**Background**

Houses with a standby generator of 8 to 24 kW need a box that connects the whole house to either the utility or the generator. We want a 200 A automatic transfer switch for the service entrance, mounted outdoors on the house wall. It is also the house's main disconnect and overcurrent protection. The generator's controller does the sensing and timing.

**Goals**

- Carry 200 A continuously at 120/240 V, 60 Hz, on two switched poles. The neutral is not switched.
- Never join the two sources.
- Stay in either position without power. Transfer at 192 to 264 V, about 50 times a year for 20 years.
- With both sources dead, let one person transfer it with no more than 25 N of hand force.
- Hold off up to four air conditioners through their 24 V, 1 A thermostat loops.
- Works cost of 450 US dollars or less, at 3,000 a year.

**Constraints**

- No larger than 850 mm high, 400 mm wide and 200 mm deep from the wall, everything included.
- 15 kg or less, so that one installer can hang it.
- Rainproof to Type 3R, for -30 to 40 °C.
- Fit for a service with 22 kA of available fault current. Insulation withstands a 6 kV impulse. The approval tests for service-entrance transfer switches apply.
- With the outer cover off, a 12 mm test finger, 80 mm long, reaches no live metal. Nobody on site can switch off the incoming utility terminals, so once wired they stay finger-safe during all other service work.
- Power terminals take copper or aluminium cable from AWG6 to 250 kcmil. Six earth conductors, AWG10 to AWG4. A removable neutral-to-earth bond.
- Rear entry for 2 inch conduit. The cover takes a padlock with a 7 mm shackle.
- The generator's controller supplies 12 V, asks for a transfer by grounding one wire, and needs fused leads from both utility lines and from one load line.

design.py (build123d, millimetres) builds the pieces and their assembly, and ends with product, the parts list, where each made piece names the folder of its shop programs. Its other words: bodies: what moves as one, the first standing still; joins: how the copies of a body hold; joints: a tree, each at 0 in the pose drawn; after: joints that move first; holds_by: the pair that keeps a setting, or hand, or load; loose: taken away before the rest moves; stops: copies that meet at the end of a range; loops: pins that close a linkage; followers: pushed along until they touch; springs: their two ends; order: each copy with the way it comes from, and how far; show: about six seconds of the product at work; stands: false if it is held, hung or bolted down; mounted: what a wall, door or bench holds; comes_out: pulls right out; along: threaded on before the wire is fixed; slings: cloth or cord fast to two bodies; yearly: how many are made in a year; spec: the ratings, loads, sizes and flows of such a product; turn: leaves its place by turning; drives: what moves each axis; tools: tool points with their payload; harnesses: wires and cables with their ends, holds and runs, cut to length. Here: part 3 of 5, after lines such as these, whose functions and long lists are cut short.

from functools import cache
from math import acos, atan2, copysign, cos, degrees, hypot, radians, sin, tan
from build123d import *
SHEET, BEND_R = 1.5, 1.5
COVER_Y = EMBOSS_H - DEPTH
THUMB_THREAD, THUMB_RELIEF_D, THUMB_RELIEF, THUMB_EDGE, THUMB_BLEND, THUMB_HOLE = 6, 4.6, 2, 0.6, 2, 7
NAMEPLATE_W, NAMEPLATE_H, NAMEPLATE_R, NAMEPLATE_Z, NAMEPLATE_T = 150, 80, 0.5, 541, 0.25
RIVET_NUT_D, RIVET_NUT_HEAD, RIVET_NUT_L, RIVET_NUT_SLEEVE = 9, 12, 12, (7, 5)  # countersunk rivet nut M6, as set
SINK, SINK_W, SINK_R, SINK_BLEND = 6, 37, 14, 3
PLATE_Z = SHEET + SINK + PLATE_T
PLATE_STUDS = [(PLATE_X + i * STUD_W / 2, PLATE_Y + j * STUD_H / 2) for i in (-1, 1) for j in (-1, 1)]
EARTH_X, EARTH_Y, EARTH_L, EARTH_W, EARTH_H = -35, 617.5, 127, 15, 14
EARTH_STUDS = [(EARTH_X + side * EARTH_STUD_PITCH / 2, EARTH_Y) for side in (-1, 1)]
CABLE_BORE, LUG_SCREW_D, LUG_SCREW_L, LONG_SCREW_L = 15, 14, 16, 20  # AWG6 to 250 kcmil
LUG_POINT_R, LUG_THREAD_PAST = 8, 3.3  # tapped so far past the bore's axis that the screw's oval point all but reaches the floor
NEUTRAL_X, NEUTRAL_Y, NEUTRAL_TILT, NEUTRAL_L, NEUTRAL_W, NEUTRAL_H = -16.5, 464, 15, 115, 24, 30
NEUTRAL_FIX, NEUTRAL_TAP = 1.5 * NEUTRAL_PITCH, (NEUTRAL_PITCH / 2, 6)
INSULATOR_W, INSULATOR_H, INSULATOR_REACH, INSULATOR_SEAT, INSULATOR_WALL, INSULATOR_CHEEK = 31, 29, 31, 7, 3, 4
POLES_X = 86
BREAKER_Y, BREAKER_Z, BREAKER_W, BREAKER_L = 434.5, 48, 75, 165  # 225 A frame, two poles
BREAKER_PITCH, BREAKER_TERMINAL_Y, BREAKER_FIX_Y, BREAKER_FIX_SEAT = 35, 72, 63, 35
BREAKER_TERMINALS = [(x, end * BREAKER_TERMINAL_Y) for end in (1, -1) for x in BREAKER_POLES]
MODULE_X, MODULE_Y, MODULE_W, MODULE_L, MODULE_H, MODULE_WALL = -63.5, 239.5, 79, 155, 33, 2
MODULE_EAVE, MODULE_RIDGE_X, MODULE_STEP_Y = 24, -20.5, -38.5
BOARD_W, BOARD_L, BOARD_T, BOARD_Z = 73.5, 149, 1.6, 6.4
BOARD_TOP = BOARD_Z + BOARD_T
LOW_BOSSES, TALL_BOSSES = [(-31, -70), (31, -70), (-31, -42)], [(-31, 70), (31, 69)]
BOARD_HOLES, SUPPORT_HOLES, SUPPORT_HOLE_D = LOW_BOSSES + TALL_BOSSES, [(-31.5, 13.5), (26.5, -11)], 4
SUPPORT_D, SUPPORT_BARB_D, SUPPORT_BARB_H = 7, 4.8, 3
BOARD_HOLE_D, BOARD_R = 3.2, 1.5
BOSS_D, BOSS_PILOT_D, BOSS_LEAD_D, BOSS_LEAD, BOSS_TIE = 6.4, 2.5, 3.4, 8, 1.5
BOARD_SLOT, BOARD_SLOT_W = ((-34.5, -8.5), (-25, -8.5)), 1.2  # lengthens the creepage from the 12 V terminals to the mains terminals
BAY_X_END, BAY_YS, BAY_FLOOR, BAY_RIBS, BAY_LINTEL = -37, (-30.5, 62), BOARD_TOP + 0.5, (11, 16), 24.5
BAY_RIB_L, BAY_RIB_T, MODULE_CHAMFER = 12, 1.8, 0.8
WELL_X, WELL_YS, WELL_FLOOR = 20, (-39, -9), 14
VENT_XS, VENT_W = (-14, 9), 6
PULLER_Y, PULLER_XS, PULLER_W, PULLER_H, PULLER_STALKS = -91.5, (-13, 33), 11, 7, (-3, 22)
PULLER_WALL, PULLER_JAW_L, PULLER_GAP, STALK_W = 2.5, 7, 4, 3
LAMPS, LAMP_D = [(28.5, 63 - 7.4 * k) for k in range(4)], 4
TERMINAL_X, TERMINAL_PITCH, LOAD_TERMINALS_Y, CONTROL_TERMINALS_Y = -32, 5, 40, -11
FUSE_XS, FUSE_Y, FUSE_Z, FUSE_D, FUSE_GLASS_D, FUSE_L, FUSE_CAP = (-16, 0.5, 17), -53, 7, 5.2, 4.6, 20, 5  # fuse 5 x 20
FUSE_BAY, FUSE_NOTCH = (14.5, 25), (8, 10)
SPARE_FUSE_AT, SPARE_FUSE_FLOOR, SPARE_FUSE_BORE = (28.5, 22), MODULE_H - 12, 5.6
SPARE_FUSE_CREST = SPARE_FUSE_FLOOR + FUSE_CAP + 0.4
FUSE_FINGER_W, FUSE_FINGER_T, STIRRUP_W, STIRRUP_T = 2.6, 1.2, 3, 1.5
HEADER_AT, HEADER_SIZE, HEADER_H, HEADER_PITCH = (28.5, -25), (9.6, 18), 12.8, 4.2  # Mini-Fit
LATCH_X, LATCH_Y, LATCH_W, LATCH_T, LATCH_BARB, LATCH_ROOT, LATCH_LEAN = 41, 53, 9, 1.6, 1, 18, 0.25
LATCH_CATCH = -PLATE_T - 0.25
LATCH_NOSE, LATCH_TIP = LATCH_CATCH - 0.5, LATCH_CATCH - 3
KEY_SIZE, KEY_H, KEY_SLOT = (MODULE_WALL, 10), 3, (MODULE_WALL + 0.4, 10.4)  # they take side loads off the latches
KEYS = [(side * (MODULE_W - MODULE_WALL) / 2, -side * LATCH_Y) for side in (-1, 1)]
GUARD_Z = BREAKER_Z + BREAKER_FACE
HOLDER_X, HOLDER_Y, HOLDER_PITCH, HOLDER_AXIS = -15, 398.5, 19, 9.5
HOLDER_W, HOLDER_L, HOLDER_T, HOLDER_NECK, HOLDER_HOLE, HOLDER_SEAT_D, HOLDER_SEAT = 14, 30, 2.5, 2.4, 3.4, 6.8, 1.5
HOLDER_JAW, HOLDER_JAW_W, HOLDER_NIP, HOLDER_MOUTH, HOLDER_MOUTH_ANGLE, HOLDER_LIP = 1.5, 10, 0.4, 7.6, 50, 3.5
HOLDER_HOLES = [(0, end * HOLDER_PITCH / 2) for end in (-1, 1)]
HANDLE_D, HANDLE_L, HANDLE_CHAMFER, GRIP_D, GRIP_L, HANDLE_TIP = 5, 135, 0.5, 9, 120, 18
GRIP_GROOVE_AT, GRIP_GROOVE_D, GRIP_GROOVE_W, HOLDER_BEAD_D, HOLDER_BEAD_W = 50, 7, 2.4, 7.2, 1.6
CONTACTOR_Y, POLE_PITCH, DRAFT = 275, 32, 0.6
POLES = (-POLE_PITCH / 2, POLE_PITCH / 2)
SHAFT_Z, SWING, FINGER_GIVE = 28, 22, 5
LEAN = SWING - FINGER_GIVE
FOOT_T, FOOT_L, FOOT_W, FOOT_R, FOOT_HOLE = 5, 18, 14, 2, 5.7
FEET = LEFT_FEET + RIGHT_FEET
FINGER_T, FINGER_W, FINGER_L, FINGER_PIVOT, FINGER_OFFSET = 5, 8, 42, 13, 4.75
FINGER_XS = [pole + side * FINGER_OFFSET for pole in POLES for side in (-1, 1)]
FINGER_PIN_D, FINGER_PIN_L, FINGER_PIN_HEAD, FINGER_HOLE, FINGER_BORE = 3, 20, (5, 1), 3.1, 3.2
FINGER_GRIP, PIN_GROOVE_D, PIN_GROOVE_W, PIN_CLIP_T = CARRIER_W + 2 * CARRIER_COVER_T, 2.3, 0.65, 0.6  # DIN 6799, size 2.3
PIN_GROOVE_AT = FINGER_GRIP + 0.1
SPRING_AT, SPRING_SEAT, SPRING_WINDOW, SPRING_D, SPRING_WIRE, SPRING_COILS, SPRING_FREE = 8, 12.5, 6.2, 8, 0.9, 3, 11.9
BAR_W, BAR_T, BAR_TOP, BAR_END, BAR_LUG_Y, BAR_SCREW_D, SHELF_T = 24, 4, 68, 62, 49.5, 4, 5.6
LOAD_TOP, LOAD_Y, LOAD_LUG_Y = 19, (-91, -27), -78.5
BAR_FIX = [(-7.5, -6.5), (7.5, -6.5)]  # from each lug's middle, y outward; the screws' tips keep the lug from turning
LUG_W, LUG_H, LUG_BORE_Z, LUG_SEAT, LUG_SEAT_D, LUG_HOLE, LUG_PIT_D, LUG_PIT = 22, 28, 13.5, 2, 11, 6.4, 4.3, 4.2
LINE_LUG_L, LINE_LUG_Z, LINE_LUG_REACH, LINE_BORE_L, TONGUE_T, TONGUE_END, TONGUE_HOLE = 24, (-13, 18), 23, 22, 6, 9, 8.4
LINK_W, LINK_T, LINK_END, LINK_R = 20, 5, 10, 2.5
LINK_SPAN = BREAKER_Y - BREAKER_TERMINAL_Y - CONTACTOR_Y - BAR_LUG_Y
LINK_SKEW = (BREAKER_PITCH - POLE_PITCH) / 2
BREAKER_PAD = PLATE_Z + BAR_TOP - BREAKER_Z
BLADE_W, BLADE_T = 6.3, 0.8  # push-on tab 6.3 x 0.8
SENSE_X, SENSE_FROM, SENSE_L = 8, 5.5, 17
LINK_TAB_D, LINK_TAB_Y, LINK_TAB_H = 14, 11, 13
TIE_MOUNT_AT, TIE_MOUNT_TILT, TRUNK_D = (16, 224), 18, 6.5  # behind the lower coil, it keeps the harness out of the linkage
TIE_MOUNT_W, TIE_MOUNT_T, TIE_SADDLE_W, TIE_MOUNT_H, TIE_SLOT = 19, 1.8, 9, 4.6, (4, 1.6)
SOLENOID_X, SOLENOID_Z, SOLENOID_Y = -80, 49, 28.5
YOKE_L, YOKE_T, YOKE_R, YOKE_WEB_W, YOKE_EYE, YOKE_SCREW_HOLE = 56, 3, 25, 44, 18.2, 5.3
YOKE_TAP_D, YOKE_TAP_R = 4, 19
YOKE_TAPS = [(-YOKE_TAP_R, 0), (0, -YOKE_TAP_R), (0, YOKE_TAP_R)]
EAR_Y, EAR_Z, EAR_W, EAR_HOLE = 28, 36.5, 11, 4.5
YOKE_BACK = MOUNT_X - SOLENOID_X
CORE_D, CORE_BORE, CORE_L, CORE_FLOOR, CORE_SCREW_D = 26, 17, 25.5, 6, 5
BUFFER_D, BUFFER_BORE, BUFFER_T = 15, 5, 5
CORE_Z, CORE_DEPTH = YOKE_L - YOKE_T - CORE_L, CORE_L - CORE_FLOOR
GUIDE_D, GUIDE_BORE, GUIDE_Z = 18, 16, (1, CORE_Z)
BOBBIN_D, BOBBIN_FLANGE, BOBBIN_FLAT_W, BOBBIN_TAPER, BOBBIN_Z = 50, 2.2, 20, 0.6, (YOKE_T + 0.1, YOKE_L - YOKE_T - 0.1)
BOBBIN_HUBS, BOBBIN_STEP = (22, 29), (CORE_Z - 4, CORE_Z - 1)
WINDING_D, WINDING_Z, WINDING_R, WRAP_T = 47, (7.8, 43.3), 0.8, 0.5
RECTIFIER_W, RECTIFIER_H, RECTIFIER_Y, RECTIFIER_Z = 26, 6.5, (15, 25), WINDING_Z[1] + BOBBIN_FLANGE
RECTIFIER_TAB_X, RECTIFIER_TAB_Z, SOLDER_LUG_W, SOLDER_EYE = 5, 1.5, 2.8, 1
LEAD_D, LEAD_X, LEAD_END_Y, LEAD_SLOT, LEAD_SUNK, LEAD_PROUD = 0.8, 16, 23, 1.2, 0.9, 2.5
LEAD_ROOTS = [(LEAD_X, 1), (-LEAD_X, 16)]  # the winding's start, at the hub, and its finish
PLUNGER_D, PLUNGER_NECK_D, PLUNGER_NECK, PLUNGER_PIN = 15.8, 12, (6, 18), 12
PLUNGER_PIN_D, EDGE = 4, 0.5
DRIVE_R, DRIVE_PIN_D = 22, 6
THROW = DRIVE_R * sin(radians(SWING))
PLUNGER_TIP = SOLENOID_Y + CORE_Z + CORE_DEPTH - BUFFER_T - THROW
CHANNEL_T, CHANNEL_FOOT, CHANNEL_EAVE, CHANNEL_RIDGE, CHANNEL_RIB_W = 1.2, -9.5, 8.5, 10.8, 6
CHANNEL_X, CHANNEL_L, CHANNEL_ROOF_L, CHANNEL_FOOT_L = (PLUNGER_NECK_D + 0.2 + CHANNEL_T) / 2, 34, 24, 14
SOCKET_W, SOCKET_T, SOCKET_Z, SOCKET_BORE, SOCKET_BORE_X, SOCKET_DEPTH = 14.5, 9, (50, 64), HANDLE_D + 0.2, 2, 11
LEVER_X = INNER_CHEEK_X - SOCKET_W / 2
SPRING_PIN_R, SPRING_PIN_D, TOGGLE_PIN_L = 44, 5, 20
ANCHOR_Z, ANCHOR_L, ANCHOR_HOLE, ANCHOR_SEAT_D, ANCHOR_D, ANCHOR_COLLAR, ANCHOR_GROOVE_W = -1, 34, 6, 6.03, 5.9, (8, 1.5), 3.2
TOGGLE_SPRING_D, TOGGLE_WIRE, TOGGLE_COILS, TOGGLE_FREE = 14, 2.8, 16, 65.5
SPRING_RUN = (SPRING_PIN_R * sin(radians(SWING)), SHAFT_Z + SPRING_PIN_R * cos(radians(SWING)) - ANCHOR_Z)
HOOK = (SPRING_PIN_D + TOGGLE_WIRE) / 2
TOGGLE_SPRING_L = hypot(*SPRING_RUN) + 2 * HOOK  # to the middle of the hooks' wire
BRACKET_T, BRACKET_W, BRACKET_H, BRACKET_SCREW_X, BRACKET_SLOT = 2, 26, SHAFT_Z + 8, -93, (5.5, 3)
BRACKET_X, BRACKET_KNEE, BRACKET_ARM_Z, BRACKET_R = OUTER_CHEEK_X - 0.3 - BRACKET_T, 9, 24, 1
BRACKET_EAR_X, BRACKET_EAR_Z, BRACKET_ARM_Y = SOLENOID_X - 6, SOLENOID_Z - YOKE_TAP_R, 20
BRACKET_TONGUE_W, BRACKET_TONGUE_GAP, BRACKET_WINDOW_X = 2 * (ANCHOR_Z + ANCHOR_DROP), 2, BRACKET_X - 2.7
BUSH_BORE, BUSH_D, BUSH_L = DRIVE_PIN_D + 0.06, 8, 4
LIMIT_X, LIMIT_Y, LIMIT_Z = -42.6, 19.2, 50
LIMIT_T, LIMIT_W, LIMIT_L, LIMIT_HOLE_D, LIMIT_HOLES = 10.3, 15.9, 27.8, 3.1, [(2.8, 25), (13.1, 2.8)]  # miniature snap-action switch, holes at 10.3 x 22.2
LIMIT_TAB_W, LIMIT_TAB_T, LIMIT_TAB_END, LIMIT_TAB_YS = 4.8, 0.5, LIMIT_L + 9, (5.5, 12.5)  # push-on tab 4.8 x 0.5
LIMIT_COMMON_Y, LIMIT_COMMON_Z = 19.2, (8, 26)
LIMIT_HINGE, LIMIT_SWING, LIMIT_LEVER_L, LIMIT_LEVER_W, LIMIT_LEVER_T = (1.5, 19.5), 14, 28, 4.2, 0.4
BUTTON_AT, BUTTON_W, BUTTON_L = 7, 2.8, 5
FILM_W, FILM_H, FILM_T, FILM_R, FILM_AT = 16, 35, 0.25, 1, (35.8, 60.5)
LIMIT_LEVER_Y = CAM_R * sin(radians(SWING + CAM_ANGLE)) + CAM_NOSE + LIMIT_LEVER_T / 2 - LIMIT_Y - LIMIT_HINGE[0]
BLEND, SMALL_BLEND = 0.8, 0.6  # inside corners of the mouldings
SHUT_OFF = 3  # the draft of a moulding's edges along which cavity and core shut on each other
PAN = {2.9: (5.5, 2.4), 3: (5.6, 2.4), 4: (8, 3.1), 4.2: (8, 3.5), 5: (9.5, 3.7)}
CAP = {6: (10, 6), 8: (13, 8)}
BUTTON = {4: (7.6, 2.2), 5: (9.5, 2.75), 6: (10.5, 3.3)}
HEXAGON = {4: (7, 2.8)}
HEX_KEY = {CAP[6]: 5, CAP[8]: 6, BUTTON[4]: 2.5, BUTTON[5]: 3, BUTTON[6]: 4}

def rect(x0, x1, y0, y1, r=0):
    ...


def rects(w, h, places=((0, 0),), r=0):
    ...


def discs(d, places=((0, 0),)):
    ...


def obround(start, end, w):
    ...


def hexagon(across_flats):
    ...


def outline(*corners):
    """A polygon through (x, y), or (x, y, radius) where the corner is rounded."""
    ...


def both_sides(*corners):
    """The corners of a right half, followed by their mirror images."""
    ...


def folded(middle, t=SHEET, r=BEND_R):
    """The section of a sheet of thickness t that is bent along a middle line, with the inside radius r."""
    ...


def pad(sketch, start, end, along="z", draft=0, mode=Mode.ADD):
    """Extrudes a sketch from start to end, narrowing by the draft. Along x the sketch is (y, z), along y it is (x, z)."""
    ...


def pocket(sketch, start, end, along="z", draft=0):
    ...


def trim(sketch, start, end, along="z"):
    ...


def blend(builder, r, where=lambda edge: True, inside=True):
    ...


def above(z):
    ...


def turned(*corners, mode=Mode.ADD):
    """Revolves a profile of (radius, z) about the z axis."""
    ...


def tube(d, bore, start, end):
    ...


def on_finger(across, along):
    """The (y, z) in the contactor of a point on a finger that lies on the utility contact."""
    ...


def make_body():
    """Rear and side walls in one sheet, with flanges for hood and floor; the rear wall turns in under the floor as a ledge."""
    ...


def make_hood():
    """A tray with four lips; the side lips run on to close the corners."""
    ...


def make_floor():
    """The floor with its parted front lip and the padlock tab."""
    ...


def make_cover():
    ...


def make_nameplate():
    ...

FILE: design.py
def make_handle_socket():
    """Takes the manual handle, and shows which source is on."""
    with BuildPart() as socket:
        pad(rects(SOCKET_W, SOCKET_T), *SOCKET_Z)
        pocket(discs(SOCKET_BORE, [(SOCKET_BORE_X, 0)]), SOCKET_Z[1], SOCKET_Z[1] - SOCKET_DEPTH)
    return socket.part


def make_toggle_spring():
    """Pulls the lever past centre toward either source."""
    return tube(TOGGLE_SPRING_D, TOGGLE_SPRING_D - 2 * TOGGLE_WIRE, 0, TOGGLE_SPRING_L)


def bracket_line():
    t = BRACKET_T / 2
    return (BRACKET_SCREW_X, t), (BRACKET_X + t, t), (BRACKET_X + t, BRACKET_H)


def bracket_arm_line():
    y, t = SOLENOID_Y - BRACKET_T / 2, BRACKET_T / 2
    return (BRACKET_EAR_X, -y), (BRACKET_X + t, -y), (BRACKET_X + t, y), (BRACKET_EAR_X, y)


def bracket_upright():
    y, tongue = BRACKET_ARM_Y, BRACKET_TONGUE_W / 2
    return outline((-tongue, 0), (y, 0), (y, BRACKET_H), (-y, BRACKET_H), (-y, BRACKET_ARM_Z), (-tongue, BRACKET_KNEE, BRACKET_T))


def bracket_corner():
    """What is cut off the foot between its round end and its bend."""
    return outline((BRACKET_SCREW_X, BRACKET_W / 2), (BRACKET_X - 3 * BRACKET_T, BRACKET_ARM_Y), (BRACKET_SCREW_X, BRACKET_ARM_Y))


def bracket_slot():
    w, play = BRACKET_SLOT
    return obround((BRACKET_SCREW_X, -play / 2), (BRACKET_SCREW_X, play / 2), w)


def bracket_window():
    """The notch in the foot from which the tongue is cut."""
    return obround((BRACKET_WINDOW_X, 0), (BRACKET_X + BRACKET_T, 0), BRACKET_TONGUE_W + 2 * BRACKET_TONGUE_GAP)


def make_pivot_bracket():
    """The lever's outer bearing, with a tongue for the spring's anchor pin. An ear is screwed to each coil frame, which its foot thus earths."""
    with BuildPart() as bracket:
        pad(folded(bracket_line(), BRACKET_T, BRACKET_T), -SOLENOID_Y, SOLENOID_Y, "y")
        trim(bracket_upright(), BRACKET_SCREW_X, 0, "x")
        pad(folded(bracket_arm_line(), BRACKET_T, BRACKET_T), BRACKET_ARM_Z, BRACKET_H)
        fillet(bracket.edges().filter_by(Axis.Y).filter_by_position(Axis.X, BRACKET_EAR_X - 0.1, BRACKET_EAR_X + 0.1), BRACKET_R)
        pad(discs(BRACKET_W, [(BRACKET_SCREW_X, 0)]), 0, BRACKET_T)
        pocket(bracket_corner(), 0, BRACKET_T)
        pocket(bracket_slot(), 0, BRACKET_T)
        pocket(bracket_window(), 0, 2 * BRACKET_T + BRACKET_TONGUE_GAP)
        pad(obround((0, ANCHOR_Z), (0, BRACKET_KNEE), BRACKET_TONGUE_W), BRACKET_X, BRACKET_X + BRACKET_T, "x")
        pocket(discs(EAR_HOLE, [(SOLENOID_X, BRACKET_EAR_Z)]), -SOLENOID_Y, SOLENOID_Y, "y")
        pocket(discs(BUSH_D, [(0, SHAFT_Z)]), BRACKET_X, 0, "x")
        pocket(discs(ANCHOR_HOLE, [(0, ANCHOR_Z)]), BRACKET_X, 0, "x")
    return bracket.part


def make_anchor_pin():
    """Pressed into the bracket from within, up to its collar; its tip slips into the base, and a groove places the spring's hook"""
    (collar_d, collar_h), seat, r, groove = ANCHOR_COLLAR, ANCHOR_SEAT_D / 2, ANCHOR_D / 2, LEVER_X - BRACKET_X
    with BuildPart() as pin:
        turned((0, -BRACKET_T), (r, -BRACKET_T), (r, 0), (seat, 0), (seat, BRACKET_T), (r, BRACKET_T), (r, ANCHOR_L - 1), (r - 1, ANCHOR_L), (0, ANCHOR_L))
        pad(discs(collar_d), BRACKET_T, BRACKET_T + collar_h)
        add(tube(collar_d, SPRING_PIN_D, groove - ANCHOR_GROOVE_W / 2, groove + ANCHOR_GROOVE_W / 2), mode=Mode.SUBTRACT)
    return pin.part


def yoke_line():
    t, web = YOKE_T / 2, YOKE_BACK - YOKE_T / 2
    return (-YOKE_R, t), (web, t), (web, YOKE_L - t), (-YOKE_R, YOKE_L - t)


def yoke_plan():
    """Round about the plunger, and narrowing to the web."""
    knee, y = YOKE_BACK - 2 * YOKE_T - 1, YOKE_WEB_W / 2
    turn = atan2(y, knee) + acos(YOKE_R / hypot(knee, y))
    x_tangent, y_tangent = YOKE_R * cos(turn), YOKE_R * sin(turn)
    with BuildSketch() as plan:
        Circle(YOKE_R)
        add(outline((x_tangent, -y_tangent), (knee, -y), (YOKE_BACK, -y), (YOKE_BACK, y), (knee, y), (x_tangent, y_tangent)))
    return plan.sketch


def make_coil_frame():
    """A C-shaped yoke about the plunger's axis z, with two ears for its screws."""
    ears = [(side * EAR_Y, EAR_Z) for side in (-1, 1)]
    with BuildPart() as frame:
        pad(folded(yoke_line(), YOKE_T, YOKE_T), -EAR_Y, EAR_Y, "y")
        trim(yoke_plan(), 0, YOKE_L)
        pad(obround(*ears, EAR_W), YOKE_BACK - YOKE_T, YOKE_BACK, "x")
        pocket(discs(EAR_HOLE, ears), 0, YOKE_BACK, "x")
        pocket(discs(YOKE_EYE), 0, YOKE_T)
        pocket(discs(YOKE_TAP_D, YOKE_TAPS), 0, YOKE_T)
        pocket(discs(YOKE_SCREW_HOLE), YOKE_L - YOKE_T, YOKE_L)
    return frame.part


def make_frame_film():
    """Insulates the back of a coil frame from the limit switch's common tab"""
    with BuildPart() as film:
        pad(rects(FILM_H, FILM_W, r=FILM_R), 0, FILM_T)
    return film.part


def winding_bed():
    """The bobbin's hub from flange to flange: it steps up over the core."""
    (low, high), (slim, stout) = WINDING_Z, BOBBIN_HUBS
    return (slim / 2, low, WINDING_R), (slim / 2, BOBBIN_STEP[0]), (stout / 2, BOBBIN_STEP[1]), (stout / 2, high, WINDING_R)


def bobbin_spool():
    """Its hub holds both flanges off the frame's legs; a flat on the outer one bears on the web and keeps it from turning."""
    (low, high), (slim, stout), rim = WINDING_Z, (d / 2 for d in BOBBIN_HUBS), BOBBIN_D / 2
    (start, end), flat, guide, core = BOBBIN_Z, YOKE_BACK - YOKE_T - 0.1, GUIDE_D / 2 + 0.05, CORE_D / 2 + 0.05
    corner = (flat, BOBBIN_FLAT_W / 2)
    reach = hypot(*corner)
    turn = atan2(corner[1], flat) + acos(rim / reach)
    tangent = (rim * cos(turn), rim * sin(turn))
    inner = (slim - 0.1, start), (slim, low - BOBBIN_FLANGE, BLEND), (rim, low - BOBBIN_FLANGE), (rim, low - BOBBIN_TAPER)
    outer = (reach + 1, high + BOBBIN_TAPER), (reach + 1, RECTIFIER_Z), (stout, RECTIFIER_Z, SMALL_BLEND), (stout - 0.1, end)
    with BuildSketch() as plan:
        Circle(rim)
        add(outline(tangent, corner, (flat, -corner[1]), (tangent[0], -tangent[1])))
    with BuildPart() as bobbin:
        turned((guide + 0.25, start), *inner, *winding_bed(), *outer, (core + 0.25, end), (core, CORE_Z - 0.3), (guide, CORE_Z - 0.3))
        trim(plan.sketch, start, end)
    return bobbin.part


def make_bobbin():
    """Slots in the outer flange lead the winding's ends out to the front, whichever way up the coil stands"""
    with BuildPart() as bobbin:
        add(bobbin_spool())
        for x, y in LEAD_ROOTS:
            for side in (-1, 1):
                pocket(obround((side * x, side * y), (side * x, side * BOBBIN_D / 2), LEAD_SLOT), WINDING_Z[1], RECTIFIER_Z)
    return bobbin.part


def make_winding():
    """Both ends of the wire are skeined, led out through the bobbin's slots, and turned up beyond its rim into the rectifier's lugs."""
    run = RECTIFIER_Z - LEAD_SUNK
    with BuildPart() as winding:
        turned(*winding_bed(), *[(WINDING_D / 2, z) for z in WINDING_Z[::-1]])
        for x, y in LEAD_ROOTS:
            with BuildLine() as lead:
                FilletPolyline((x, y, WINDING_Z[1]), (x, y, run), (x, LEAD_END_Y, run), (x, LEAD_END_Y, RECTIFIER_Z + LEAD_PROUD), radius=LEAD_D)
            sweep(Pos(x, y, WINDING_Z[1]) * discs(LEAD_D), lead.wire())
    return winding.part


def make_coil_wrap():
    return tube(WINDING_D + 2 * WRAP_T, WINDING_D, *WINDING_Z)


def make_guide_tube():
    return tube(GUIDE_D, GUIDE_BORE, *GUIDE_Z)


def make_core():
    """The fixed pole: a cup, open toward the plunger"""
    r, bore = CORE_D / 2, CORE_BORE / 2
    with BuildPart() as core:
        turned((0, CORE_DEPTH), (bore, CORE_DEPTH), (bore, 0), (r - EDGE, 0), (r, EDGE), (r, CORE_L - EDGE), (r - EDGE, CORE_L), (0, CORE_L))
        pocket(discs(CORE_SCREW_D), CORE_L, CORE_DEPTH)
    return core.part


def make_plunger_buffer():
    """Stuck to the floor of the core, where it stops the plunger"""
    return tube(BUFFER_D, BUFFER_BORE, 0, BUFFER_T)


def make_plunger():
    """z = 0 is the middle of the link that joins the two plungers."""
    r, neck, (start, shoulder) = PLUNGER_D / 2, PLUNGER_NECK_D / 2, PLUNGER_NECK
    with BuildPart() as plunger:
        turned((0, start), (neck - EDGE, start), (neck, start + EDGE), (neck, shoulder), (r - EDGE, shoulder), (r, shoulder + EDGE),
               (r, PLUNGER_TIP - EDGE), (r - EDGE, PLUNGER_TIP), (0, PLUNGER_TIP))
        pocket(discs(PLUNGER_PIN_D, [(0, PLUNGER_PIN)]), -r, r, "x")
    return plunger.part


def channel_line():
    return both_sides((CHANNEL_X, CHANNEL_FOOT), (CHANNEL_X, CHANNEL_EAVE), (CHANNEL_RIB_W / 2, CHANNEL_EAVE), (0, CHANNEL_RIDGE))


def channel_side():
    """A side of the plunger link, with the slot for the lever's drive pin."""
    end, roof, pin, shoulder = CHANNEL_L / 2, CHANNEL_ROOF_L / 2, SHAFT_Z + DRIVE_R - SOLENOID_Z, PLUNGER_PIN_D
    with BuildSketch() as side:
        add(outline(*both_sides((CHANNEL_FOOT_L / 2, CHANNEL_FOOT, 3), (end, -shoulder, 2), (end, shoulder, 1), (roof, shoulder, 0.5),
                                (roof, 2 * CHANNEL_RIDGE))))
        add(obround((0, pin - 2.8), (0, pin + 0.3), DRIVE_PIN_D + 0.2), mode=Mode.SUBTRACT)
    return side.sketch


def make_plunger_link():
    """A channel over both plungers' necks, with a rib along its roof."""
    with BuildPart() as link:
        pad(folded(channel_line(), CHANNEL_T, CHANNEL_T), -CHANNEL_L / 2, CHANNEL_L / 2, "y")
        trim(channel_side(), -PLUNGER_D, PLUNGER_D, "x")
        pocket(discs(PLUNGER_PIN_D, [(-PLUNGER_PIN, 0), (PLUNGER_PIN, 0)]), -PLUNGER_D, PLUNGER_D, "x")
    return link.part


def make_rectifier():
    """A potted bridge with its varistor: two push-on tabs, and at each end an open solder lug for a lead of the winding."""
    strip = RECTIFIER_TAB_Z - BLADE_T / 2, RECTIFIER_TAB_Z + BLADE_T / 2
    eyes = [(side * LEAD_X, LEAD_END_Y) for side in (-1, 1)]
    with BuildPart() as rectifier:
        pad(rect(-RECTIFIER_W / 2, RECTIFIER_W / 2, *RECTIFIER_Y, r=0.5), 0, RECTIFIER_H)
        pad(rects(BLADE_W, 16, [(side * RECTIFIER_TAB_X, RECTIFIER_Y[1]) for side in (-1, 1)]), *strip)
        pad(obround(*eyes, SOLDER_LUG_W), *strip)
        pocket(discs(SOLDER_EYE, eyes), *strip)
    return rectifier.part


def make_limit_switch():
    """y = 0 is the face under its lever; the break and make tabs stand on its end, the common tab beside it."""
    (hinge_y, hinge_z), (root, tip), slot = LIMIT_HINGE, LIMIT_COMMON_Z, LIMIT_LEVER_W + 0.2
    common = folded([(LIMIT_W, root), (LIMIT_COMMON_Y, root), (LIMIT_COMMON_Y, tip)], LIMIT_TAB_T, LIMIT_TAB_T)
    with BuildPart() as switch:
        pad(rect(0, LIMIT_W, 0, LIMIT_L, r=2.5), -LIMIT_T / 2, LIMIT_T / 2, "x")
        pad(rects(LIMIT_TAB_W, LIMIT_TAB_T, [(0, y) for y in LIMIT_TAB_YS]), LIMIT_L, LIMIT_TAB_END)
        pad(common, -LIMIT_TAB_W / 2, LIMIT_TAB_W / 2, "x")
        pocket(discs(LIMIT_HOLE_D, LIMIT_HOLES), -LIMIT_T, LIMIT_T, "x")
        pocket(obround((-hinge_y, hinge_z), LIMIT_HINGE, 2.1), -slot / 2, slot / 2, "x")
        pocket(rects(slot, BUTTON_W + 2, [(0, hinge_z - BUTTON_AT + 0.7)]), 0, BUTTON_L, "y")
    return switch.part


def make_limit_lever():
    """About its hinge in the switch."""
    with BuildPart() as lever:
        pad(folded([(0, 0), (LIMIT_LEVER_Y, 0), (LIMIT_LEVER_Y, -LIMIT_LEVER_L)], LIMIT_LEVER_T, 1.2), -LIMIT_LEVER_W / 2, LIMIT_LEVER_W / 2, "x")
        pad(discs(2), -LIMIT_LEVER_W / 2, LIMIT_LEVER_W / 2, "x")
    return lever.part


def make_limit_button():
    with BuildPart() as button:
        pad(rects(LIMIT_LEVER_W, BUTTON_W), 0, BUTTON_L, "y")
    return button.part


def make_sense_tab():
    with BuildPart() as tab:
        pad(rect(-BLADE_W / 2, BLADE_W / 2, 0, SENSE_L, r=0.8), 0, -BLADE_T)
    return tab.part


def make_link_tab():
    t = BLADE_T / 2
    with BuildPart() as tab:
        pad(discs(LINK_TAB_D), 0, BLADE_T)
        pad(folded([(0, t), (LINK_TAB_Y, t), (LINK_TAB_Y, LINK_TAB_H)], BLADE_T, BLADE_T), -BLADE_W / 2, BLADE_W / 2, "x")
        pocket(discs(6.4), 0, BLADE_T)
    return tab.part


# ---------------------------------------------------------------- Manual handle
def make_handle_rod():
    with BuildPart() as rod:
        pad(discs(HANDLE_D), 0, HANDLE_L)
        chamfer(rod.edges().filter_by(GeomType.CIRCLE), HANDLE_CHAMFER)
    return rod.part


def make_handle_grip():
    with BuildPart() as grip:
        turned((0, HANDLE_TIP), (GRIP_D / 2 - 0.5, HANDLE_TIP + 0.1), (GRIP_D / 2, HANDLE_TIP + 1), (GRIP_D / 2, HANDLE_TIP + GRIP_L, 4), (0, HANDLE_TIP + GRIP_L))
        add(tube(2 * GRIP_D, GRIP_GROOVE_D, GRIP_GROOVE_AT - GRIP_GROOVE_W / 2, GRIP_GROOVE_AT + GRIP_GROOVE_W / 2), mode=Mode.SUBTRACT)
        add(make_handle_rod(), mode=Mode.SUBTRACT)
    return grip.part


def make_handle_holder():
    """A springy loop on a plate: the grip snaps in from above, past the flared lip, and a bead in the loop drops into its groove."""
    bore, jaw, mouth = (GRIP_D - HOLDER_NIP) / 2, HOLDER_JAW, HOLDER_MOUTH / 2
    throat = (bore ** 2 - mouth ** 2) ** 0.5
    flare = (-mouth - HOLDER_LIP / 2, throat + 1 + HOLDER_LIP)
    place = Pos(0, HOLDER_AXIS) * Rot(0, 0, -HOLDER_MOUTH_ANGLE)
    with BuildSketch() as bead:
        Circle(bore + jaw / 2)
        Circle(HOLDER_BEAD_D / 2, mode=Mode.SUBTRACT)
        add(rect(-GRIP_D, GRIP_D, 0, GRIP_D), mode=Mode.SUBTRACT)
    with BuildSketch() as loop:
        Circle(bore + jaw)
        add(outline((-mouth, 0), (-mouth, throat + 1), flare, (flare[0] - jaw, flare[1] - jaw / 2), (-mouth - jaw, throat + 0.6, 1), (-mouth - jaw, 0)))
        Circle(bore, mode=Mode.SUBTRACT)
        add(outline((-mouth, 0), (-mouth, throat + 1), flare, (GRIP_D, flare[1]), (GRIP_D, throat + 2.5), (mouth, throat + 0.5), (mouth, 0)), mode=Mode.SUBTRACT)
    with BuildSketch() as section:
        add(place * loop.sketch)
        add(rect(-HOLDER_NECK / 2, HOLDER_NECK / 2, HOLDER_SEAT, HOLDER_AXIS - bore - 0.2))
        fillet([corner for corner in section.vertices() if abs(abs(corner.X) - HOLDER_NECK / 2) < 0.01 and corner.Y > HOLDER_T], SMALL_BLEND)
    with BuildPart() as holder:
        pad(rects(HOLDER_W, HOLDER_L, r=1.5), 0, HOLDER_T, draft=1)
        for side in (-1, 1):
            pad(section.sketch, 0, side * HOLDER_JAW_W / 2, "x", DRAFT)
        pad(place * bead.sketch, -HOLDER_BEAD_W / 2, HOLDER_BEAD_W / 2, "x")
        pocket(discs(HOLDER_SEAT_D, HOLDER_HOLES), HOLDER_T, HOLDER_SEAT, draft=1)
        blend(holder, SMALL_BLEND, lambda edge: edge.length > HOLDER_BEAD_W)
        pocket(discs(HOLDER_HOLE, HOLDER_HOLES), 0, HOLDER_SEAT)
    return holder.part


# ---------------------------------------------------------------- Control module: z = 0 on the backplate
def module_shape(inset):
    """The case's outside, or with an inset its room: a roof that falls to the left, and a step down to the fuses."""
    x, y, top, eave = MODULE_W / 2 - inset, MODULE_L / 2 - inset, MODULE_H - inset, MODULE_EAVE - inset
    with BuildPart() as shape:
        pad(rect(-x, x, -y, y, r=1.5), 0, top, draft=1)
        pocket(outline((-MODULE_W / 2, eave), (MODULE_RIDGE_X, top), (-MODULE_W / 2, top)), -y, y, "y")
        pocket(rect(-MODULE_W, MODULE_W, -MODULE_L, MODULE_STEP_Y + inset), top, eave, draft=1)
        blend(shape, BLEND)
    return shape.part


def module_bay(cheek=0):
    """The terminals' bay, or with its two cheeks. Its back leans, and is open under a lintel."""
    foot = MODULE_RIDGE_X - (MODULE_H - BAY_FLOOR) * tan(radians(SHUT_OFF))
    with BuildPart() as bay:
        pad(rect(-MODULE_W, 0, BAY_YS[0] - cheek, BAY_YS[1] + cheek), MODULE_H, BAY_FLOOR, draft=1)
        pocket(outline((MODULE_RIDGE_X, MODULE_H), (foot, BAY_FLOOR), (0, BAY_FLOOR), (0, MODULE_H)), -MODULE_L, MODULE_L, "y")
    return bay.part


def module_recesses():
    """What is sunk into the case from the front: the terminals' bay, the plug's well and a bay for each fuse."""
    (x, y), (w, h), wall = HEADER_AT, HEADER_SIZE, MODULE_WALL
    with BuildPart() as recesses:
        pad(rect(WELL_X, MODULE_W, *WELL_YS, r=1.5), MODULE_H, WELL_FLOOR, draft=1)
        fillet(recesses.edges().group_by(Axis.Z)[0], BLEND)
        pad(rect(WELL_X, MODULE_W, MODULE_STEP_Y - 1, y), MODULE_H, MODULE_EAVE, draft=1)
        pad(rect(x - w / 2 - 0.5, x + w / 2 + 2.5, y - h / 2 - 0.5, y + h / 2 + 0.5, r=BLEND), WELL_FLOOR, WELL_FLOOR - wall, draft=1)
        add(module_bay())
        pad(rect(-MODULE_W, BAY_X_END, BAY_YS[0] + 0.5, BAY_YS[1] - 0.5), BAY_FLOOR, BOARD_Z, draft=SHUT_OFF)
        pad(rects(*FUSE_BAY, [(x, FUSE_Y) for x in FUSE_XS], r=1), MODULE_EAVE, BAY_FLOOR, draft=1)
        for x, side in ((FUSE_XS[0], -1), (FUSE_XS[2], 1)):
            pad(rects(*FUSE_NOTCH, [(x + side * FUSE_BAY[0] / 2, FUSE_Y)], r=1), MODULE_EAVE, MODULE_EAVE - 2 * wall, draft=SHUT_OFF)
    return recesses.part


def spare_fuse_socket():
    """Hangs from the roof: the spare fuse stands in a stirrup, and two fingers snap over its cap"""
    bore, glass, roof = SPARE_FUSE_BORE / 2, FUSE_GLASS_D / 2, MODULE_H - MODULE_WALL
    back, crest = bore + FUSE_FINGER_T, SPARE_FUSE_CREST
    with BuildPart() as fingers:
        turned((bore, roof), (bore - 0.1, crest + 1), (glass, crest), (bore, crest - 0.5), (back - 0.1, crest - 0.5), (back, roof))
        pad(rects(4 * back, FUSE_FINGER_W), roof, crest - 1, draft=SHUT_OFF, mode=Mode.INTERSECT)
    with BuildPart() as socket:
        pad(rects(STIRRUP_W, SPARE_FUSE_BORE + 2 * STIRRUP_T), roof, SPARE_FUSE_FLOOR - STIRRUP_T, draft=DRAFT)
        pad(rects(STIRRUP_W, 4 * back), roof, SPARE_FUSE_FLOOR - STIRRUP_T, draft=SHUT_OFF, mode=Mode.INTERSECT)
        pocket(discs(SPARE_FUSE_BORE), roof, SPARE_FUSE_FLOOR, draft=DRAFT)
        add(fingers.part)
    return Pos(SPARE_FUSE_AT) * socket.part


def latch_outline(top):
    return outline(*both_sides((LATCH_W / 2 - 0.5, LATCH_TIP), (LATCH_W / 2, LATCH_NOSE), (LATCH_W / 2 - (top - LATCH_NOSE) * tan(radians(SHUT_OFF)), top)))


def module_room():
    """The room for the board, with the walls of the recesses, the bosses, two vents and a window behind each latch."""
    wall, edge, (low, high) = MODULE_WALL, MODULE_W / 2, BAY_YS
    with BuildPart() as bosses:
        pad(discs(BOSS_D, BOARD_HOLES), MODULE_H, BOARD_TOP, draft=DRAFT)
        for x, y in BOARD_HOLES:
            pad(rect(x, x + copysign(8, x), y - BOSS_TIE / 2, y + BOSS_TIE / 2), MODULE_H, BOARD_TOP + 2, draft=DRAFT)
        blend(bosses, SMALL_BLEND, lambda corner: corner.bounding_box().size.Z > 1)
        pocket(discs(BOSS_PILOT_D, LOW_BOSSES), BOARD_TOP, MODULE_H, draft=DRAFT)
        pocket(discs(BOSS_LEAD_D, TALL_BOSSES), BOARD_TOP, BOARD_TOP + BOSS_LEAD, draft=DRAFT)
        pocket(discs(BOSS_PILOT_D, TALL_BOSSES), BOARD_TOP + BOSS_LEAD, MODULE_H, draft=DRAFT)
    with BuildPart() as room:
        add(module_shape(wall))
        pocket(rect(-MODULE_W, MODULE_RIDGE_X + wall, low - wall, high + wall, r=1), MODULE_H, BAY_LINTEL, draft=1)
        pocket(rect(WELL_X - wall, MODULE_W, WELL_YS[0] - wall, WELL_YS[1] + wall, r=wall), MODULE_H, WELL_FLOOR - wall, draft=1)
        pocket(rects(FUSE_XS[2] - FUSE_XS[0] + FUSE_BAY[0] + 2 * wall, FUSE_BAY[1] + 2 * wall, [(FUSE_XS[1], FUSE_Y)], r=wall), MODULE_EAVE, BAY_FLOOR, draft=1)
        blend(room, BLEND, above(MODULE_EAVE - wall), inside=False)
        add([module_bay(wall), bosses.part], mode=Mode.SUBTRACT)
        pad(rects(VENT_W, 6 * wall, [(x, MODULE_L / 2) for x in VENT_XS]), 0, MODULE_H - wall, draft=SHUT_OFF)
        for side in (-1, 1):
            pad(Pos(side * LATCH_Y, 0) * latch_outline(LATCH_ROOT), side * (edge - 2 * wall), side * (LATCH_X + 0.5), "x")
        add(module_recesses(), mode=Mode.SUBTRACT)
    return room.part


def make_module_case():
    """Open behind; two keys place it on the backplate, and two latches snap in. A fuse puller hangs on break-off stalks at its lower end."""
    wall, (heel, jaw), outer = MODULE_WALL, PULLER_XS, LATCH_X + LATCH_T
    buried, shoulder, top = (MODULE_W - wall) / 2, LATCH_ROOT + wall, LATCH_ROOT + 2 * wall
    side_at = {z: MODULE_W / 2 - z * tan(radians(1)) for z in (shoulder, top)}
    latch = [(buried, LATCH_ROOT), (LATCH_X - LATCH_LEAN, LATCH_ROOT, BLEND), (LATCH_X, LATCH_NOSE), (LATCH_X + 0.1, LATCH_TIP), (outer - 0.6, LATCH_TIP),
             (outer + LATCH_BARB, LATCH_NOSE), (outer + LATCH_BARB, LATCH_CATCH), (outer, LATCH_CATCH), (outer - LATCH_LEAN, shoulder, wall),
             (side_at[shoulder], shoulder, BLEND), (side_at[top], top), (buried, top)]
    with BuildPart() as hook:
        pad(outline(*latch), -LATCH_W, LATCH_W, "y")
        trim(latch_outline(top), 0, MODULE_W, "x")
    with BuildPart() as ribs:
        pad(rects(BAY_RIB_L, BAY_RIB_T, [(MODULE_RIDGE_X - wall, y) for y in BAY_RIBS]), BAY_FLOOR, MODULE_H, draft=DRAFT)
        add(module_shape(0), mode=Mode.INTERSECT)
        add(module_recesses(), mode=Mode.INTERSECT)
    with BuildPart() as case:
        add(module_shape(0))
        add([module_room(), module_recesses()], mode=Mode.SUBTRACT)
        add([ribs.part, spare_fuse_socket(), Pos(0, LATCH_Y) * hook.part, Rot(0, 0, 180) * Pos(0, LATCH_Y) * hook.part])
        pad(rects(*KEY_SIZE, KEYS), 0, -KEY_H, draft=1)
        for d, places in ((LAMP_D, LAMPS), (SPARE_FUSE_BORE, [SPARE_FUSE_AT])):
            pocket(discs(d, places), MODULE_H, MODULE_H - wall)
            pocket(discs(d + 2 * MODULE_CHAMFER, places), MODULE_H, MODULE_H - MODULE_CHAMFER, draft=45)
        for x in PULLER_STALKS:
            pad(rect(x - STALK_W / 2, x + STALK_W / 2, 1 - MODULE_L / 2, PULLER_Y + PULLER_W / 2 - 1), 0, STALK_W, draft=1)
        pad(obround((heel, PULLER_Y), (jaw, PULLER_Y), PULLER_W), 0, PULLER_H, draft=1)
        pocket(obround((heel, PULLER_Y), (jaw - PULLER_JAW_L, PULLER_Y), PULLER_W - 2 * PULLER_WALL), PULLER_H, 0, draft=1)
        pocket(discs(FUSE_D, [(jaw + 0.5, PULLER_Y)]), PULLER_H, 0, draft=1)
        pocket(rects(2 * PULLER_JAW_L, PULLER_GAP, [(jaw, PULLER_Y)]), PULLER_H, 0, draft=1)
    return case.part


def make_control_board():
    with BuildPart() as board:
        pad(rects(BOARD_W, BOARD_L, r=BOARD_R), 0, BOARD_T)
        pocket(discs(BOARD_HOLE_D, BOARD_HOLES), 0, BOARD_T)
        pocket(discs(SUPPORT_HOLE_D, SUPPORT_HOLES), 0, BOARD_T)
        pocket(obround(*BOARD_SLOT, BOARD_SLOT_W), 0, BOARD_T)
    return board.part

def make_terminal_block(ways):
    ys = [(k - (ways - 1) / 2) * TERMINAL_PITCH for k in range(ways)]
    with BuildPart() as block:
        pad(outline((-3.8, 0), (3.8, 0), (3.8, 6), (2.6, 10), (-2.6, 10), (-3.8, 7)), -ways * TERMINAL_PITCH / 2, ways * TERMINAL_PITCH / 2, "y")
        pocket(discs(3.6, [(0, y) for y in ys]), 10, 8)
        pocket(rects(3, 3.4, [(y, 3.5) for y in ys]), -3.8, 2, "x")
    return block.part


def make_harness_header():
    with BuildPart() as header:
        pad(rects(*HEADER_SIZE), 0, HEADER_H)
        with Locations((0, 0, HEADER_H)), GridLocations(HEADER_PITCH, HEADER_PITCH, 2, 4):
            Box(3.7, 3.7, 19, mode=Mode.SUBTRACT)
    return header.part


def make_fuse():
    cap, glass, end = FUSE_D / 2, FUSE_GLASS_D / 2, FUSE_L / 2
    with BuildPart() as fuse:
        turned((0, -end), (cap, -end, 0.4), (cap, FUSE_CAP - end), (glass, FUSE_CAP - end), (glass, end - FUSE_CAP), (cap, end - FUSE_CAP),
               (cap, end, 0.4), (0, end))
    return fuse.part


def make_fuse_clip():
    """About the middle of the fuse's cap, with the end stop toward +y."""
    with BuildPart() as clip:
        pad(rect(-2.4, 2.4, 0, FUSE_Z + 3), -2.2, 2.2, "y")
        pad(discs(FUSE_D + 0.8, [(0, FUSE_Z)]), -2.2, 2.2, "y")
        pocket(discs(FUSE_D, [(0, FUSE_Z)]), -2.2, 2.2, "y")
        pocket(rect(-2, 2, 0.4, 2 * FUSE_Z), -2.2, 2.2, "y")
        pad(folded([(0, 0.2), (3.3, 0.2), (3.3, FUSE_Z + 1)], 0.4, 0.3), -1.5, 1.5, "x")
    return clip.part


# ---------------------------------------------------------------- Standard parts
@cache
def make_pan_screw(d, length, tapping=False):
    (across, high), tip = PAN[d], 0.8 * d if tapping else 0.12 * d
    with BuildPart() as screw:
        turned((0, 0), (across / 2, 0), (across / 2, high, 0.55 * high), (0, high))
        if length:
            turned((0, 0), (d / 2, 0), (d / 2, tip - length), (0.1 * d if tapping else d / 2 - tip, -length), (0, -length))
        pocket(rects(0.55 * across, 0.2 * d), high, 0.4 * high)
        pocket(rects(0.2 * d, 0.55 * across), high, 0.4 * high)
    return screw.part


@cache
def make_socket_screw(d, length, button=False):
    across, high = (BUTTON if button else CAP)[d]
    with BuildPart() as screw:
        turned((0, -length), (d / 2 - 0.6, -length), (d / 2, 0.6 - length), (d / 2, 0),
               (across / 2, 0), (across / 2, high, (0.8 if button else 0.1) * high), (0, high))
        pocket(hexagon(HEX_KEY[across, high]), high, 0.45 * high)
    return screw.part


@cache
def make_set_screw(d, length):
    with BuildPart() as screw:
        pad(discs(d), 0, -length)
        chamfer(screw.edges().filter_by(GeomType.CIRCLE), 0.6)
        pocket(hexagon(d / 2), 0, -0.4 * length)
    return screw.part


@cache
def make_lug_screw(length):
    """A wire-binding screw: its oval point fills the floor of the bore."""
    r = LUG_SCREW_D / 2
    rim = LUG_POINT_R - (LUG_POINT_R ** 2 - r ** 2) ** 0.5 - length
    with BuildPart() as screw:
        with BuildSketch(Plane.XZ):
            with BuildLine():
                Polyline((0, -length), (0, 0), (r - 1.2, 0), (r, -1.2), (r, rim))
                RadiusArc((r, rim), (0, -length), LUG_POINT_R)
            make_face()
        revolve(axis=Axis.Z)
        pocket(hexagon(8), 0, -0.4 * length)
    return screw.part


def make_hexagon_screw(d, length):
    across, high = HEXAGON[d]
    with BuildPart() as screw:
        turned((0, -length), (d / 2 - 0.5, -length), (d / 2, 0.5 - length), (d / 2, 0), (across / 2, 0), (across * 0.6, 0.5), (across * 0.6, high - 0.5),
               (across / 2, high), (0, high))
        trim(hexagon(across + 0.01), -length, high)
    return screw.part


@cache
def make_pin(d, length):
    with BuildPart() as pin:
        pad(discs(d), 0, length)
        chamfer(pin.edges().group_by(Axis.Z)[-1], 0.4)
    return pin.part


@cache
def make_nut(d, across_flats, high):
    with BuildPart() as nut:
        turned((d / 2, 0), (across_flats / 2, 0), (across_flats * 0.6, 0.7), (across_flats * 0.6, high - 0.7), (across_flats / 2, high), (d / 2, high))
        trim(hexagon(across_flats + 0.01), 0, high)
    return nut.part


@cache
def make_washer(bore, d, thick):
    return tube(d, bore, 0, thick)


@cache
def make_clinch_nut():
    with BuildPart() as nut:
        turned((3, -0.9), (4.35, -0.9), (4.35, 0), (5.5, 0), (5.5, 4), (3, 4))
    return nut.part


def make_rivet_nut():
    """Its head lies flush at z = 0."""
    head, shank, crest, (bore, sleeve) = RIVET_NUT_HEAD / 2, RIVET_NUT_D / 2, THUMB_THREAD / 2, RIVET_NUT_SLEEVE
    with BuildPart() as nut:
        turned((bore / 2, 0), (head, 0), (shank, shank - head), (shank, -RIVET_NUT_L), (crest, -RIVET_NUT_L), (crest, -sleeve), (bore / 2, -sleeve))
    return nut.part


def make_wing_nut():
    with BuildPart() as nut:
        turned((0, 0), (5, 0), (4, 6.5), (0, 6.5))
        pad(outline(*both_sides((4.6, 2.3), (9.5, 6), (12.5, 11.5), (8.5, 13), (3.5, 6.5))), -1, 1, "y")
        pocket(discs(5), 0, 13)
    return nut.part


def make_finger_pin():
    head_d, head_h = FINGER_PIN_HEAD
    with BuildPart() as pin:
        pad(discs(head_d), 0, head_h)
        pad(discs(FINGER_PIN_D), 0, -FINGER_PIN_L)
        add(tube(head_d, PIN_GROOVE_D, -PIN_GROOVE_AT, -PIN_GROOVE_AT - PIN_GROOVE_W), mode=Mode.SUBTRACT)
    return pin.part


def make_plunger_pin():
    with BuildPart() as pin:
        add(tube(PLUNGER_PIN_D, 2.4, 0, 16))
        pocket(rect(0, 2, -0.15, 0.15), 0, 16)
    return pin.part


def make_tie_mount():
    w, h = TIE_SLOT
    with BuildPart() as mount:
        pad(rects(TIE_MOUNT_W, TIE_MOUNT_W, r=1.5), 0, TIE_MOUNT_T)
        pad(rects(TIE_SADDLE_W, TIE_SADDLE_W, r=1), TIE_MOUNT_T, TIE_MOUNT_H)
        for way in "xy":
            pocket(rect(-w / 2, w / 2, TIE_MOUNT_T, TIE_MOUNT_T + h), -TIE_SADDLE_W, TIE_SADDLE_W, way)
    return mount.part


def make_board_support():
    """Snaps into the board and stands on the backplate."""
    foot, neck, catch = SUPPORT_D / 2, SUPPORT_HOLE_D / 2 - 0.05, BOARD_TOP + 0.1
    with BuildPart() as support:
        turned((0, 0), (foot, 0), (foot, BOARD_Z), (neck, BOARD_Z), (neck, catch), (SUPPORT_BARB_D / 2, catch),
               (neck - 0.6, catch + SUPPORT_BARB_H), (0, catch + SUPPORT_BARB_H))
        pocket(rects(1.4, SUPPORT_D), BOARD_Z - 2, catch + SUPPORT_BARB_H)
    return support.part


def make_e_clip(groove, d, thick):
    with BuildPart() as clip:
        add(tube(d, groove, 0, thick))
        pocket(outline((0, -0.4 * groove), (d / 2, -0.55 * groove), (d / 2, 0.55 * groove), (0, 0.4 * groove)), 0, thick)
    return clip.part


# ---------------------------------------------------------------- Places
OVER, HALF_TURN = Rot(180, 0, 0), Rot(0, 0, 180)
TO_RIGHT, TO_LEFT, TO_TOP, TO_BOTTOM = Rot(0, 90, 0), Rot(0, -90, 0), Rot(-90, 0, 0), Rot(90, 0, 0)  # where a piece's z then points
WALL = Rot(90, 0, 0)
PLATE = WALL * Pos(0, 0, PLATE_Z)
EARTH = WALL * Pos(EARTH_X, EARTH_Y, SHEET)
PLATE_SEATS = [PLATE * Pos(x, y, -SINK) for x, y in PLATE_STUDS]
EARTH_SEATS = [WALL * Pos(x, y, SHEET + EARTH_H) for x, y in EARTH_STUDS]
NEUTRAL = PLATE * Pos(NEUTRAL_X, NEUTRAL_Y, INSULATOR_H) * Rot(0, 0, NEUTRAL_TILT)
INSULATORS = [NEUTRAL * turn * Pos(-NEUTRAL_FIX, 0, -INSULATOR_H) for turn in (Rot(), HALF_TURN)]
INSULATOR_SEATS = [place * Pos(0, INSULATOR_REACH, INSULATOR_SEAT) for place in INSULATORS]
NEUTRAL_SEATS = [place * Pos(0, 0, INSULATOR_H - INSULATOR_WALL) * OVER for place in INSULATORS]
BREAKER = WALL * Pos(POLES_X, BREAKER_Y, BREAKER_Z)
BREAKER_JOINTS = [BREAKER * Pos(x, y, BREAKER_PAD + (TONGUE_T if y > 0 else LINK_T)) for x, y in BREAKER_TERMINALS]
BREAKER_SEATS = [BREAKER * Pos(0, end * BREAKER_FIX_Y, BREAKER_FIX_SEAT) for end in (-1, 1)]
SILL = PLATE * Pos(POLES_X, BREAKER_Y)
MODULE = PLATE * Pos(MODULE_X, MODULE_Y)
TIE_MOUNT = PLATE * Pos(TIE_MOUNT_AT) * Rot(0, 0, TIE_MOUNT_TILT)
HOLDER = WALL * Pos(HOLDER_X, HOLDER_Y, GUARD_Z + SHEET)
HANDLE = HOLDER * Pos(GRIP_GROOVE_AT, 0, HOLDER_AXIS) * TO_LEFT
CONTACTOR = PLATE * Pos(POLES_X, CONTACTOR_Y)
FOOT_SEATS = [CONTACTOR * Pos(x, y, FOOT_T) for x, y in FEET]
BRACKET_SEAT = CONTACTOR * Pos(BRACKET_SCREW_X, 0, BRACKET_T)
EAR_SEATS = [CONTACTOR * Pos(SOLENOID_X, side * (SOLENOID_Y - BRACKET_T), BRACKET_EAR_Z) * turn for side, turn in ((1, TO_BOTTOM), (-1, TO_TOP))]
ROTOR = CONTACTOR * Pos(0, 0, SHAFT_Z) * Rot(-SWING, 0, 0)
FINGERS = [ROTOR * Pos(x, 0, FINGER_PIVOT) * Rot(FINGER_GIVE, 0, 0) for x in FINGER_XS]
FINGER_PINS = [ROTOR * Pos(x + FINGER_GRIP / 2, 0, FINGER_PIVOT) * TO_RIGHT for x in POLES]
UTILITY_SPRINGS = [ROTOR * Pos(x, -SPRING_SEAT, FINGER_PIVOT + SPRING_AT) * TO_TOP for x in FINGER_XS]
STANDBY_SPRINGS = [ROTOR * Pos(x, SPRING_SEAT, FINGER_PIVOT + SPRING_AT) * TO_BOTTOM for x in FINGER_XS]
SOURCE_BARS = [CONTACTOR * Pos(x, 0) * turn for turn in (Rot(), HALF_TURN) for x in POLES]  # N1, N2, E1, E2
NOSES = [place * Pos(0, *on_finger(0, 0)) * Rot(-LEAN, 0, 0) for place in SOURCE_BARS]
TERMINALS = [CONTACTOR * Pos(x, y, z) * (Rot() if y > 0 else HALF_TURN)
             for y, z in ((BAR_LUG_Y, BAR_TOP), (-BAR_LUG_Y, BAR_TOP), (LOAD_LUG_Y, LOAD_TOP)) for x in POLES]  # N1, N2, E1, E2, T1, T2
BAR_SEATS = [place * Pos(x, y, -BAR_T - SHELF_T) * OVER for place in TERMINALS for x, y in BAR_FIX]
LINK_SEATS = [place * Pos(0, 0, LINK_T + BLADE_T) for place in TERMINALS[:2]]
LUG_SEATS = [place * Pos(0, 0, LUG_SEAT) for place in TERMINALS[2:]]
SENSE_TABS = [place * Pos(SENSE_X, SENSE_FROM, -BAR_T) for place in TERMINALS[2:5]]
LINKS = [CONTACTOR * Pos(side * (POLE_PITCH + LINK_SKEW) / 2, BAR_LUG_Y + LINK_SPAN / 2, BAR_TOP + LINK_T / 2) * Rot(0, 90 - 90 * side, 0) for side in (-1, 1)]
COILS = [CONTACTOR * Pos(SOLENOID_X, side * SOLENOID_Y, SOLENOID_Z) * turn for side, turn in ((1, TO_TOP), (-1, TO_BOTTOM))]  # utility, standby
CORE_SEATS = [coil * Pos(0, 0, YOKE_L) for coil in COILS]
WINDINGS = [coil * turn for coil, turn in zip(COILS, (HALF_TURN, Rot()))]
RECTIFIERS = [winding * Pos(0, 0, RECTIFIER_Z) for winding in WINDINGS]
SLIDER = CONTACTOR * Pos(SOLENOID_X, THROW, SOLENOID_Z)
LIMITS = [CONTACTOR * Pos(LIMIT_X, 0, LIMIT_Z) * turn * Pos(0, LIMIT_Y) for turn in (Rot(), HALF_TURN)]
LIMIT_LEVERS = [place * Pos(0, *LIMIT_HINGE) * Rot(-angle, 0, 0) for place, angle in zip(LIMITS, (0, LIMIT_SWING))]  # pressed, free
TOGGLE_SPRING = CONTACTOR * Pos(LEVER_X, 0, ANCHOR_Z) * Rot(-degrees(atan2(*SPRING_RUN)), 0, 0) * Pos(0, 0, -HOOK) * Rot(0, 0, 90)


def copies(piece, places):
    return [place * piece for place in places]


def washers(washer, seats):
    return copies(make_washer(*washer), seats)


def on_washers(piece, washer, seats):
    return [seat * Pos(0, 0, washer[2]) * piece for seat in seats]


if __name__ == "__main__":
    assembly = Compound(children=[
        Location() * make_body(),  # Body-1
        Location() * make_hood(),  # Hood-1
        Location() * make_floor(),  # Floor-1
        Location() * make_cover(),  # Cover-1
        WALL * Pos(0, NAMEPLATE_Z, -COVER_Y) * make_nameplate(),  # Nameplate-1
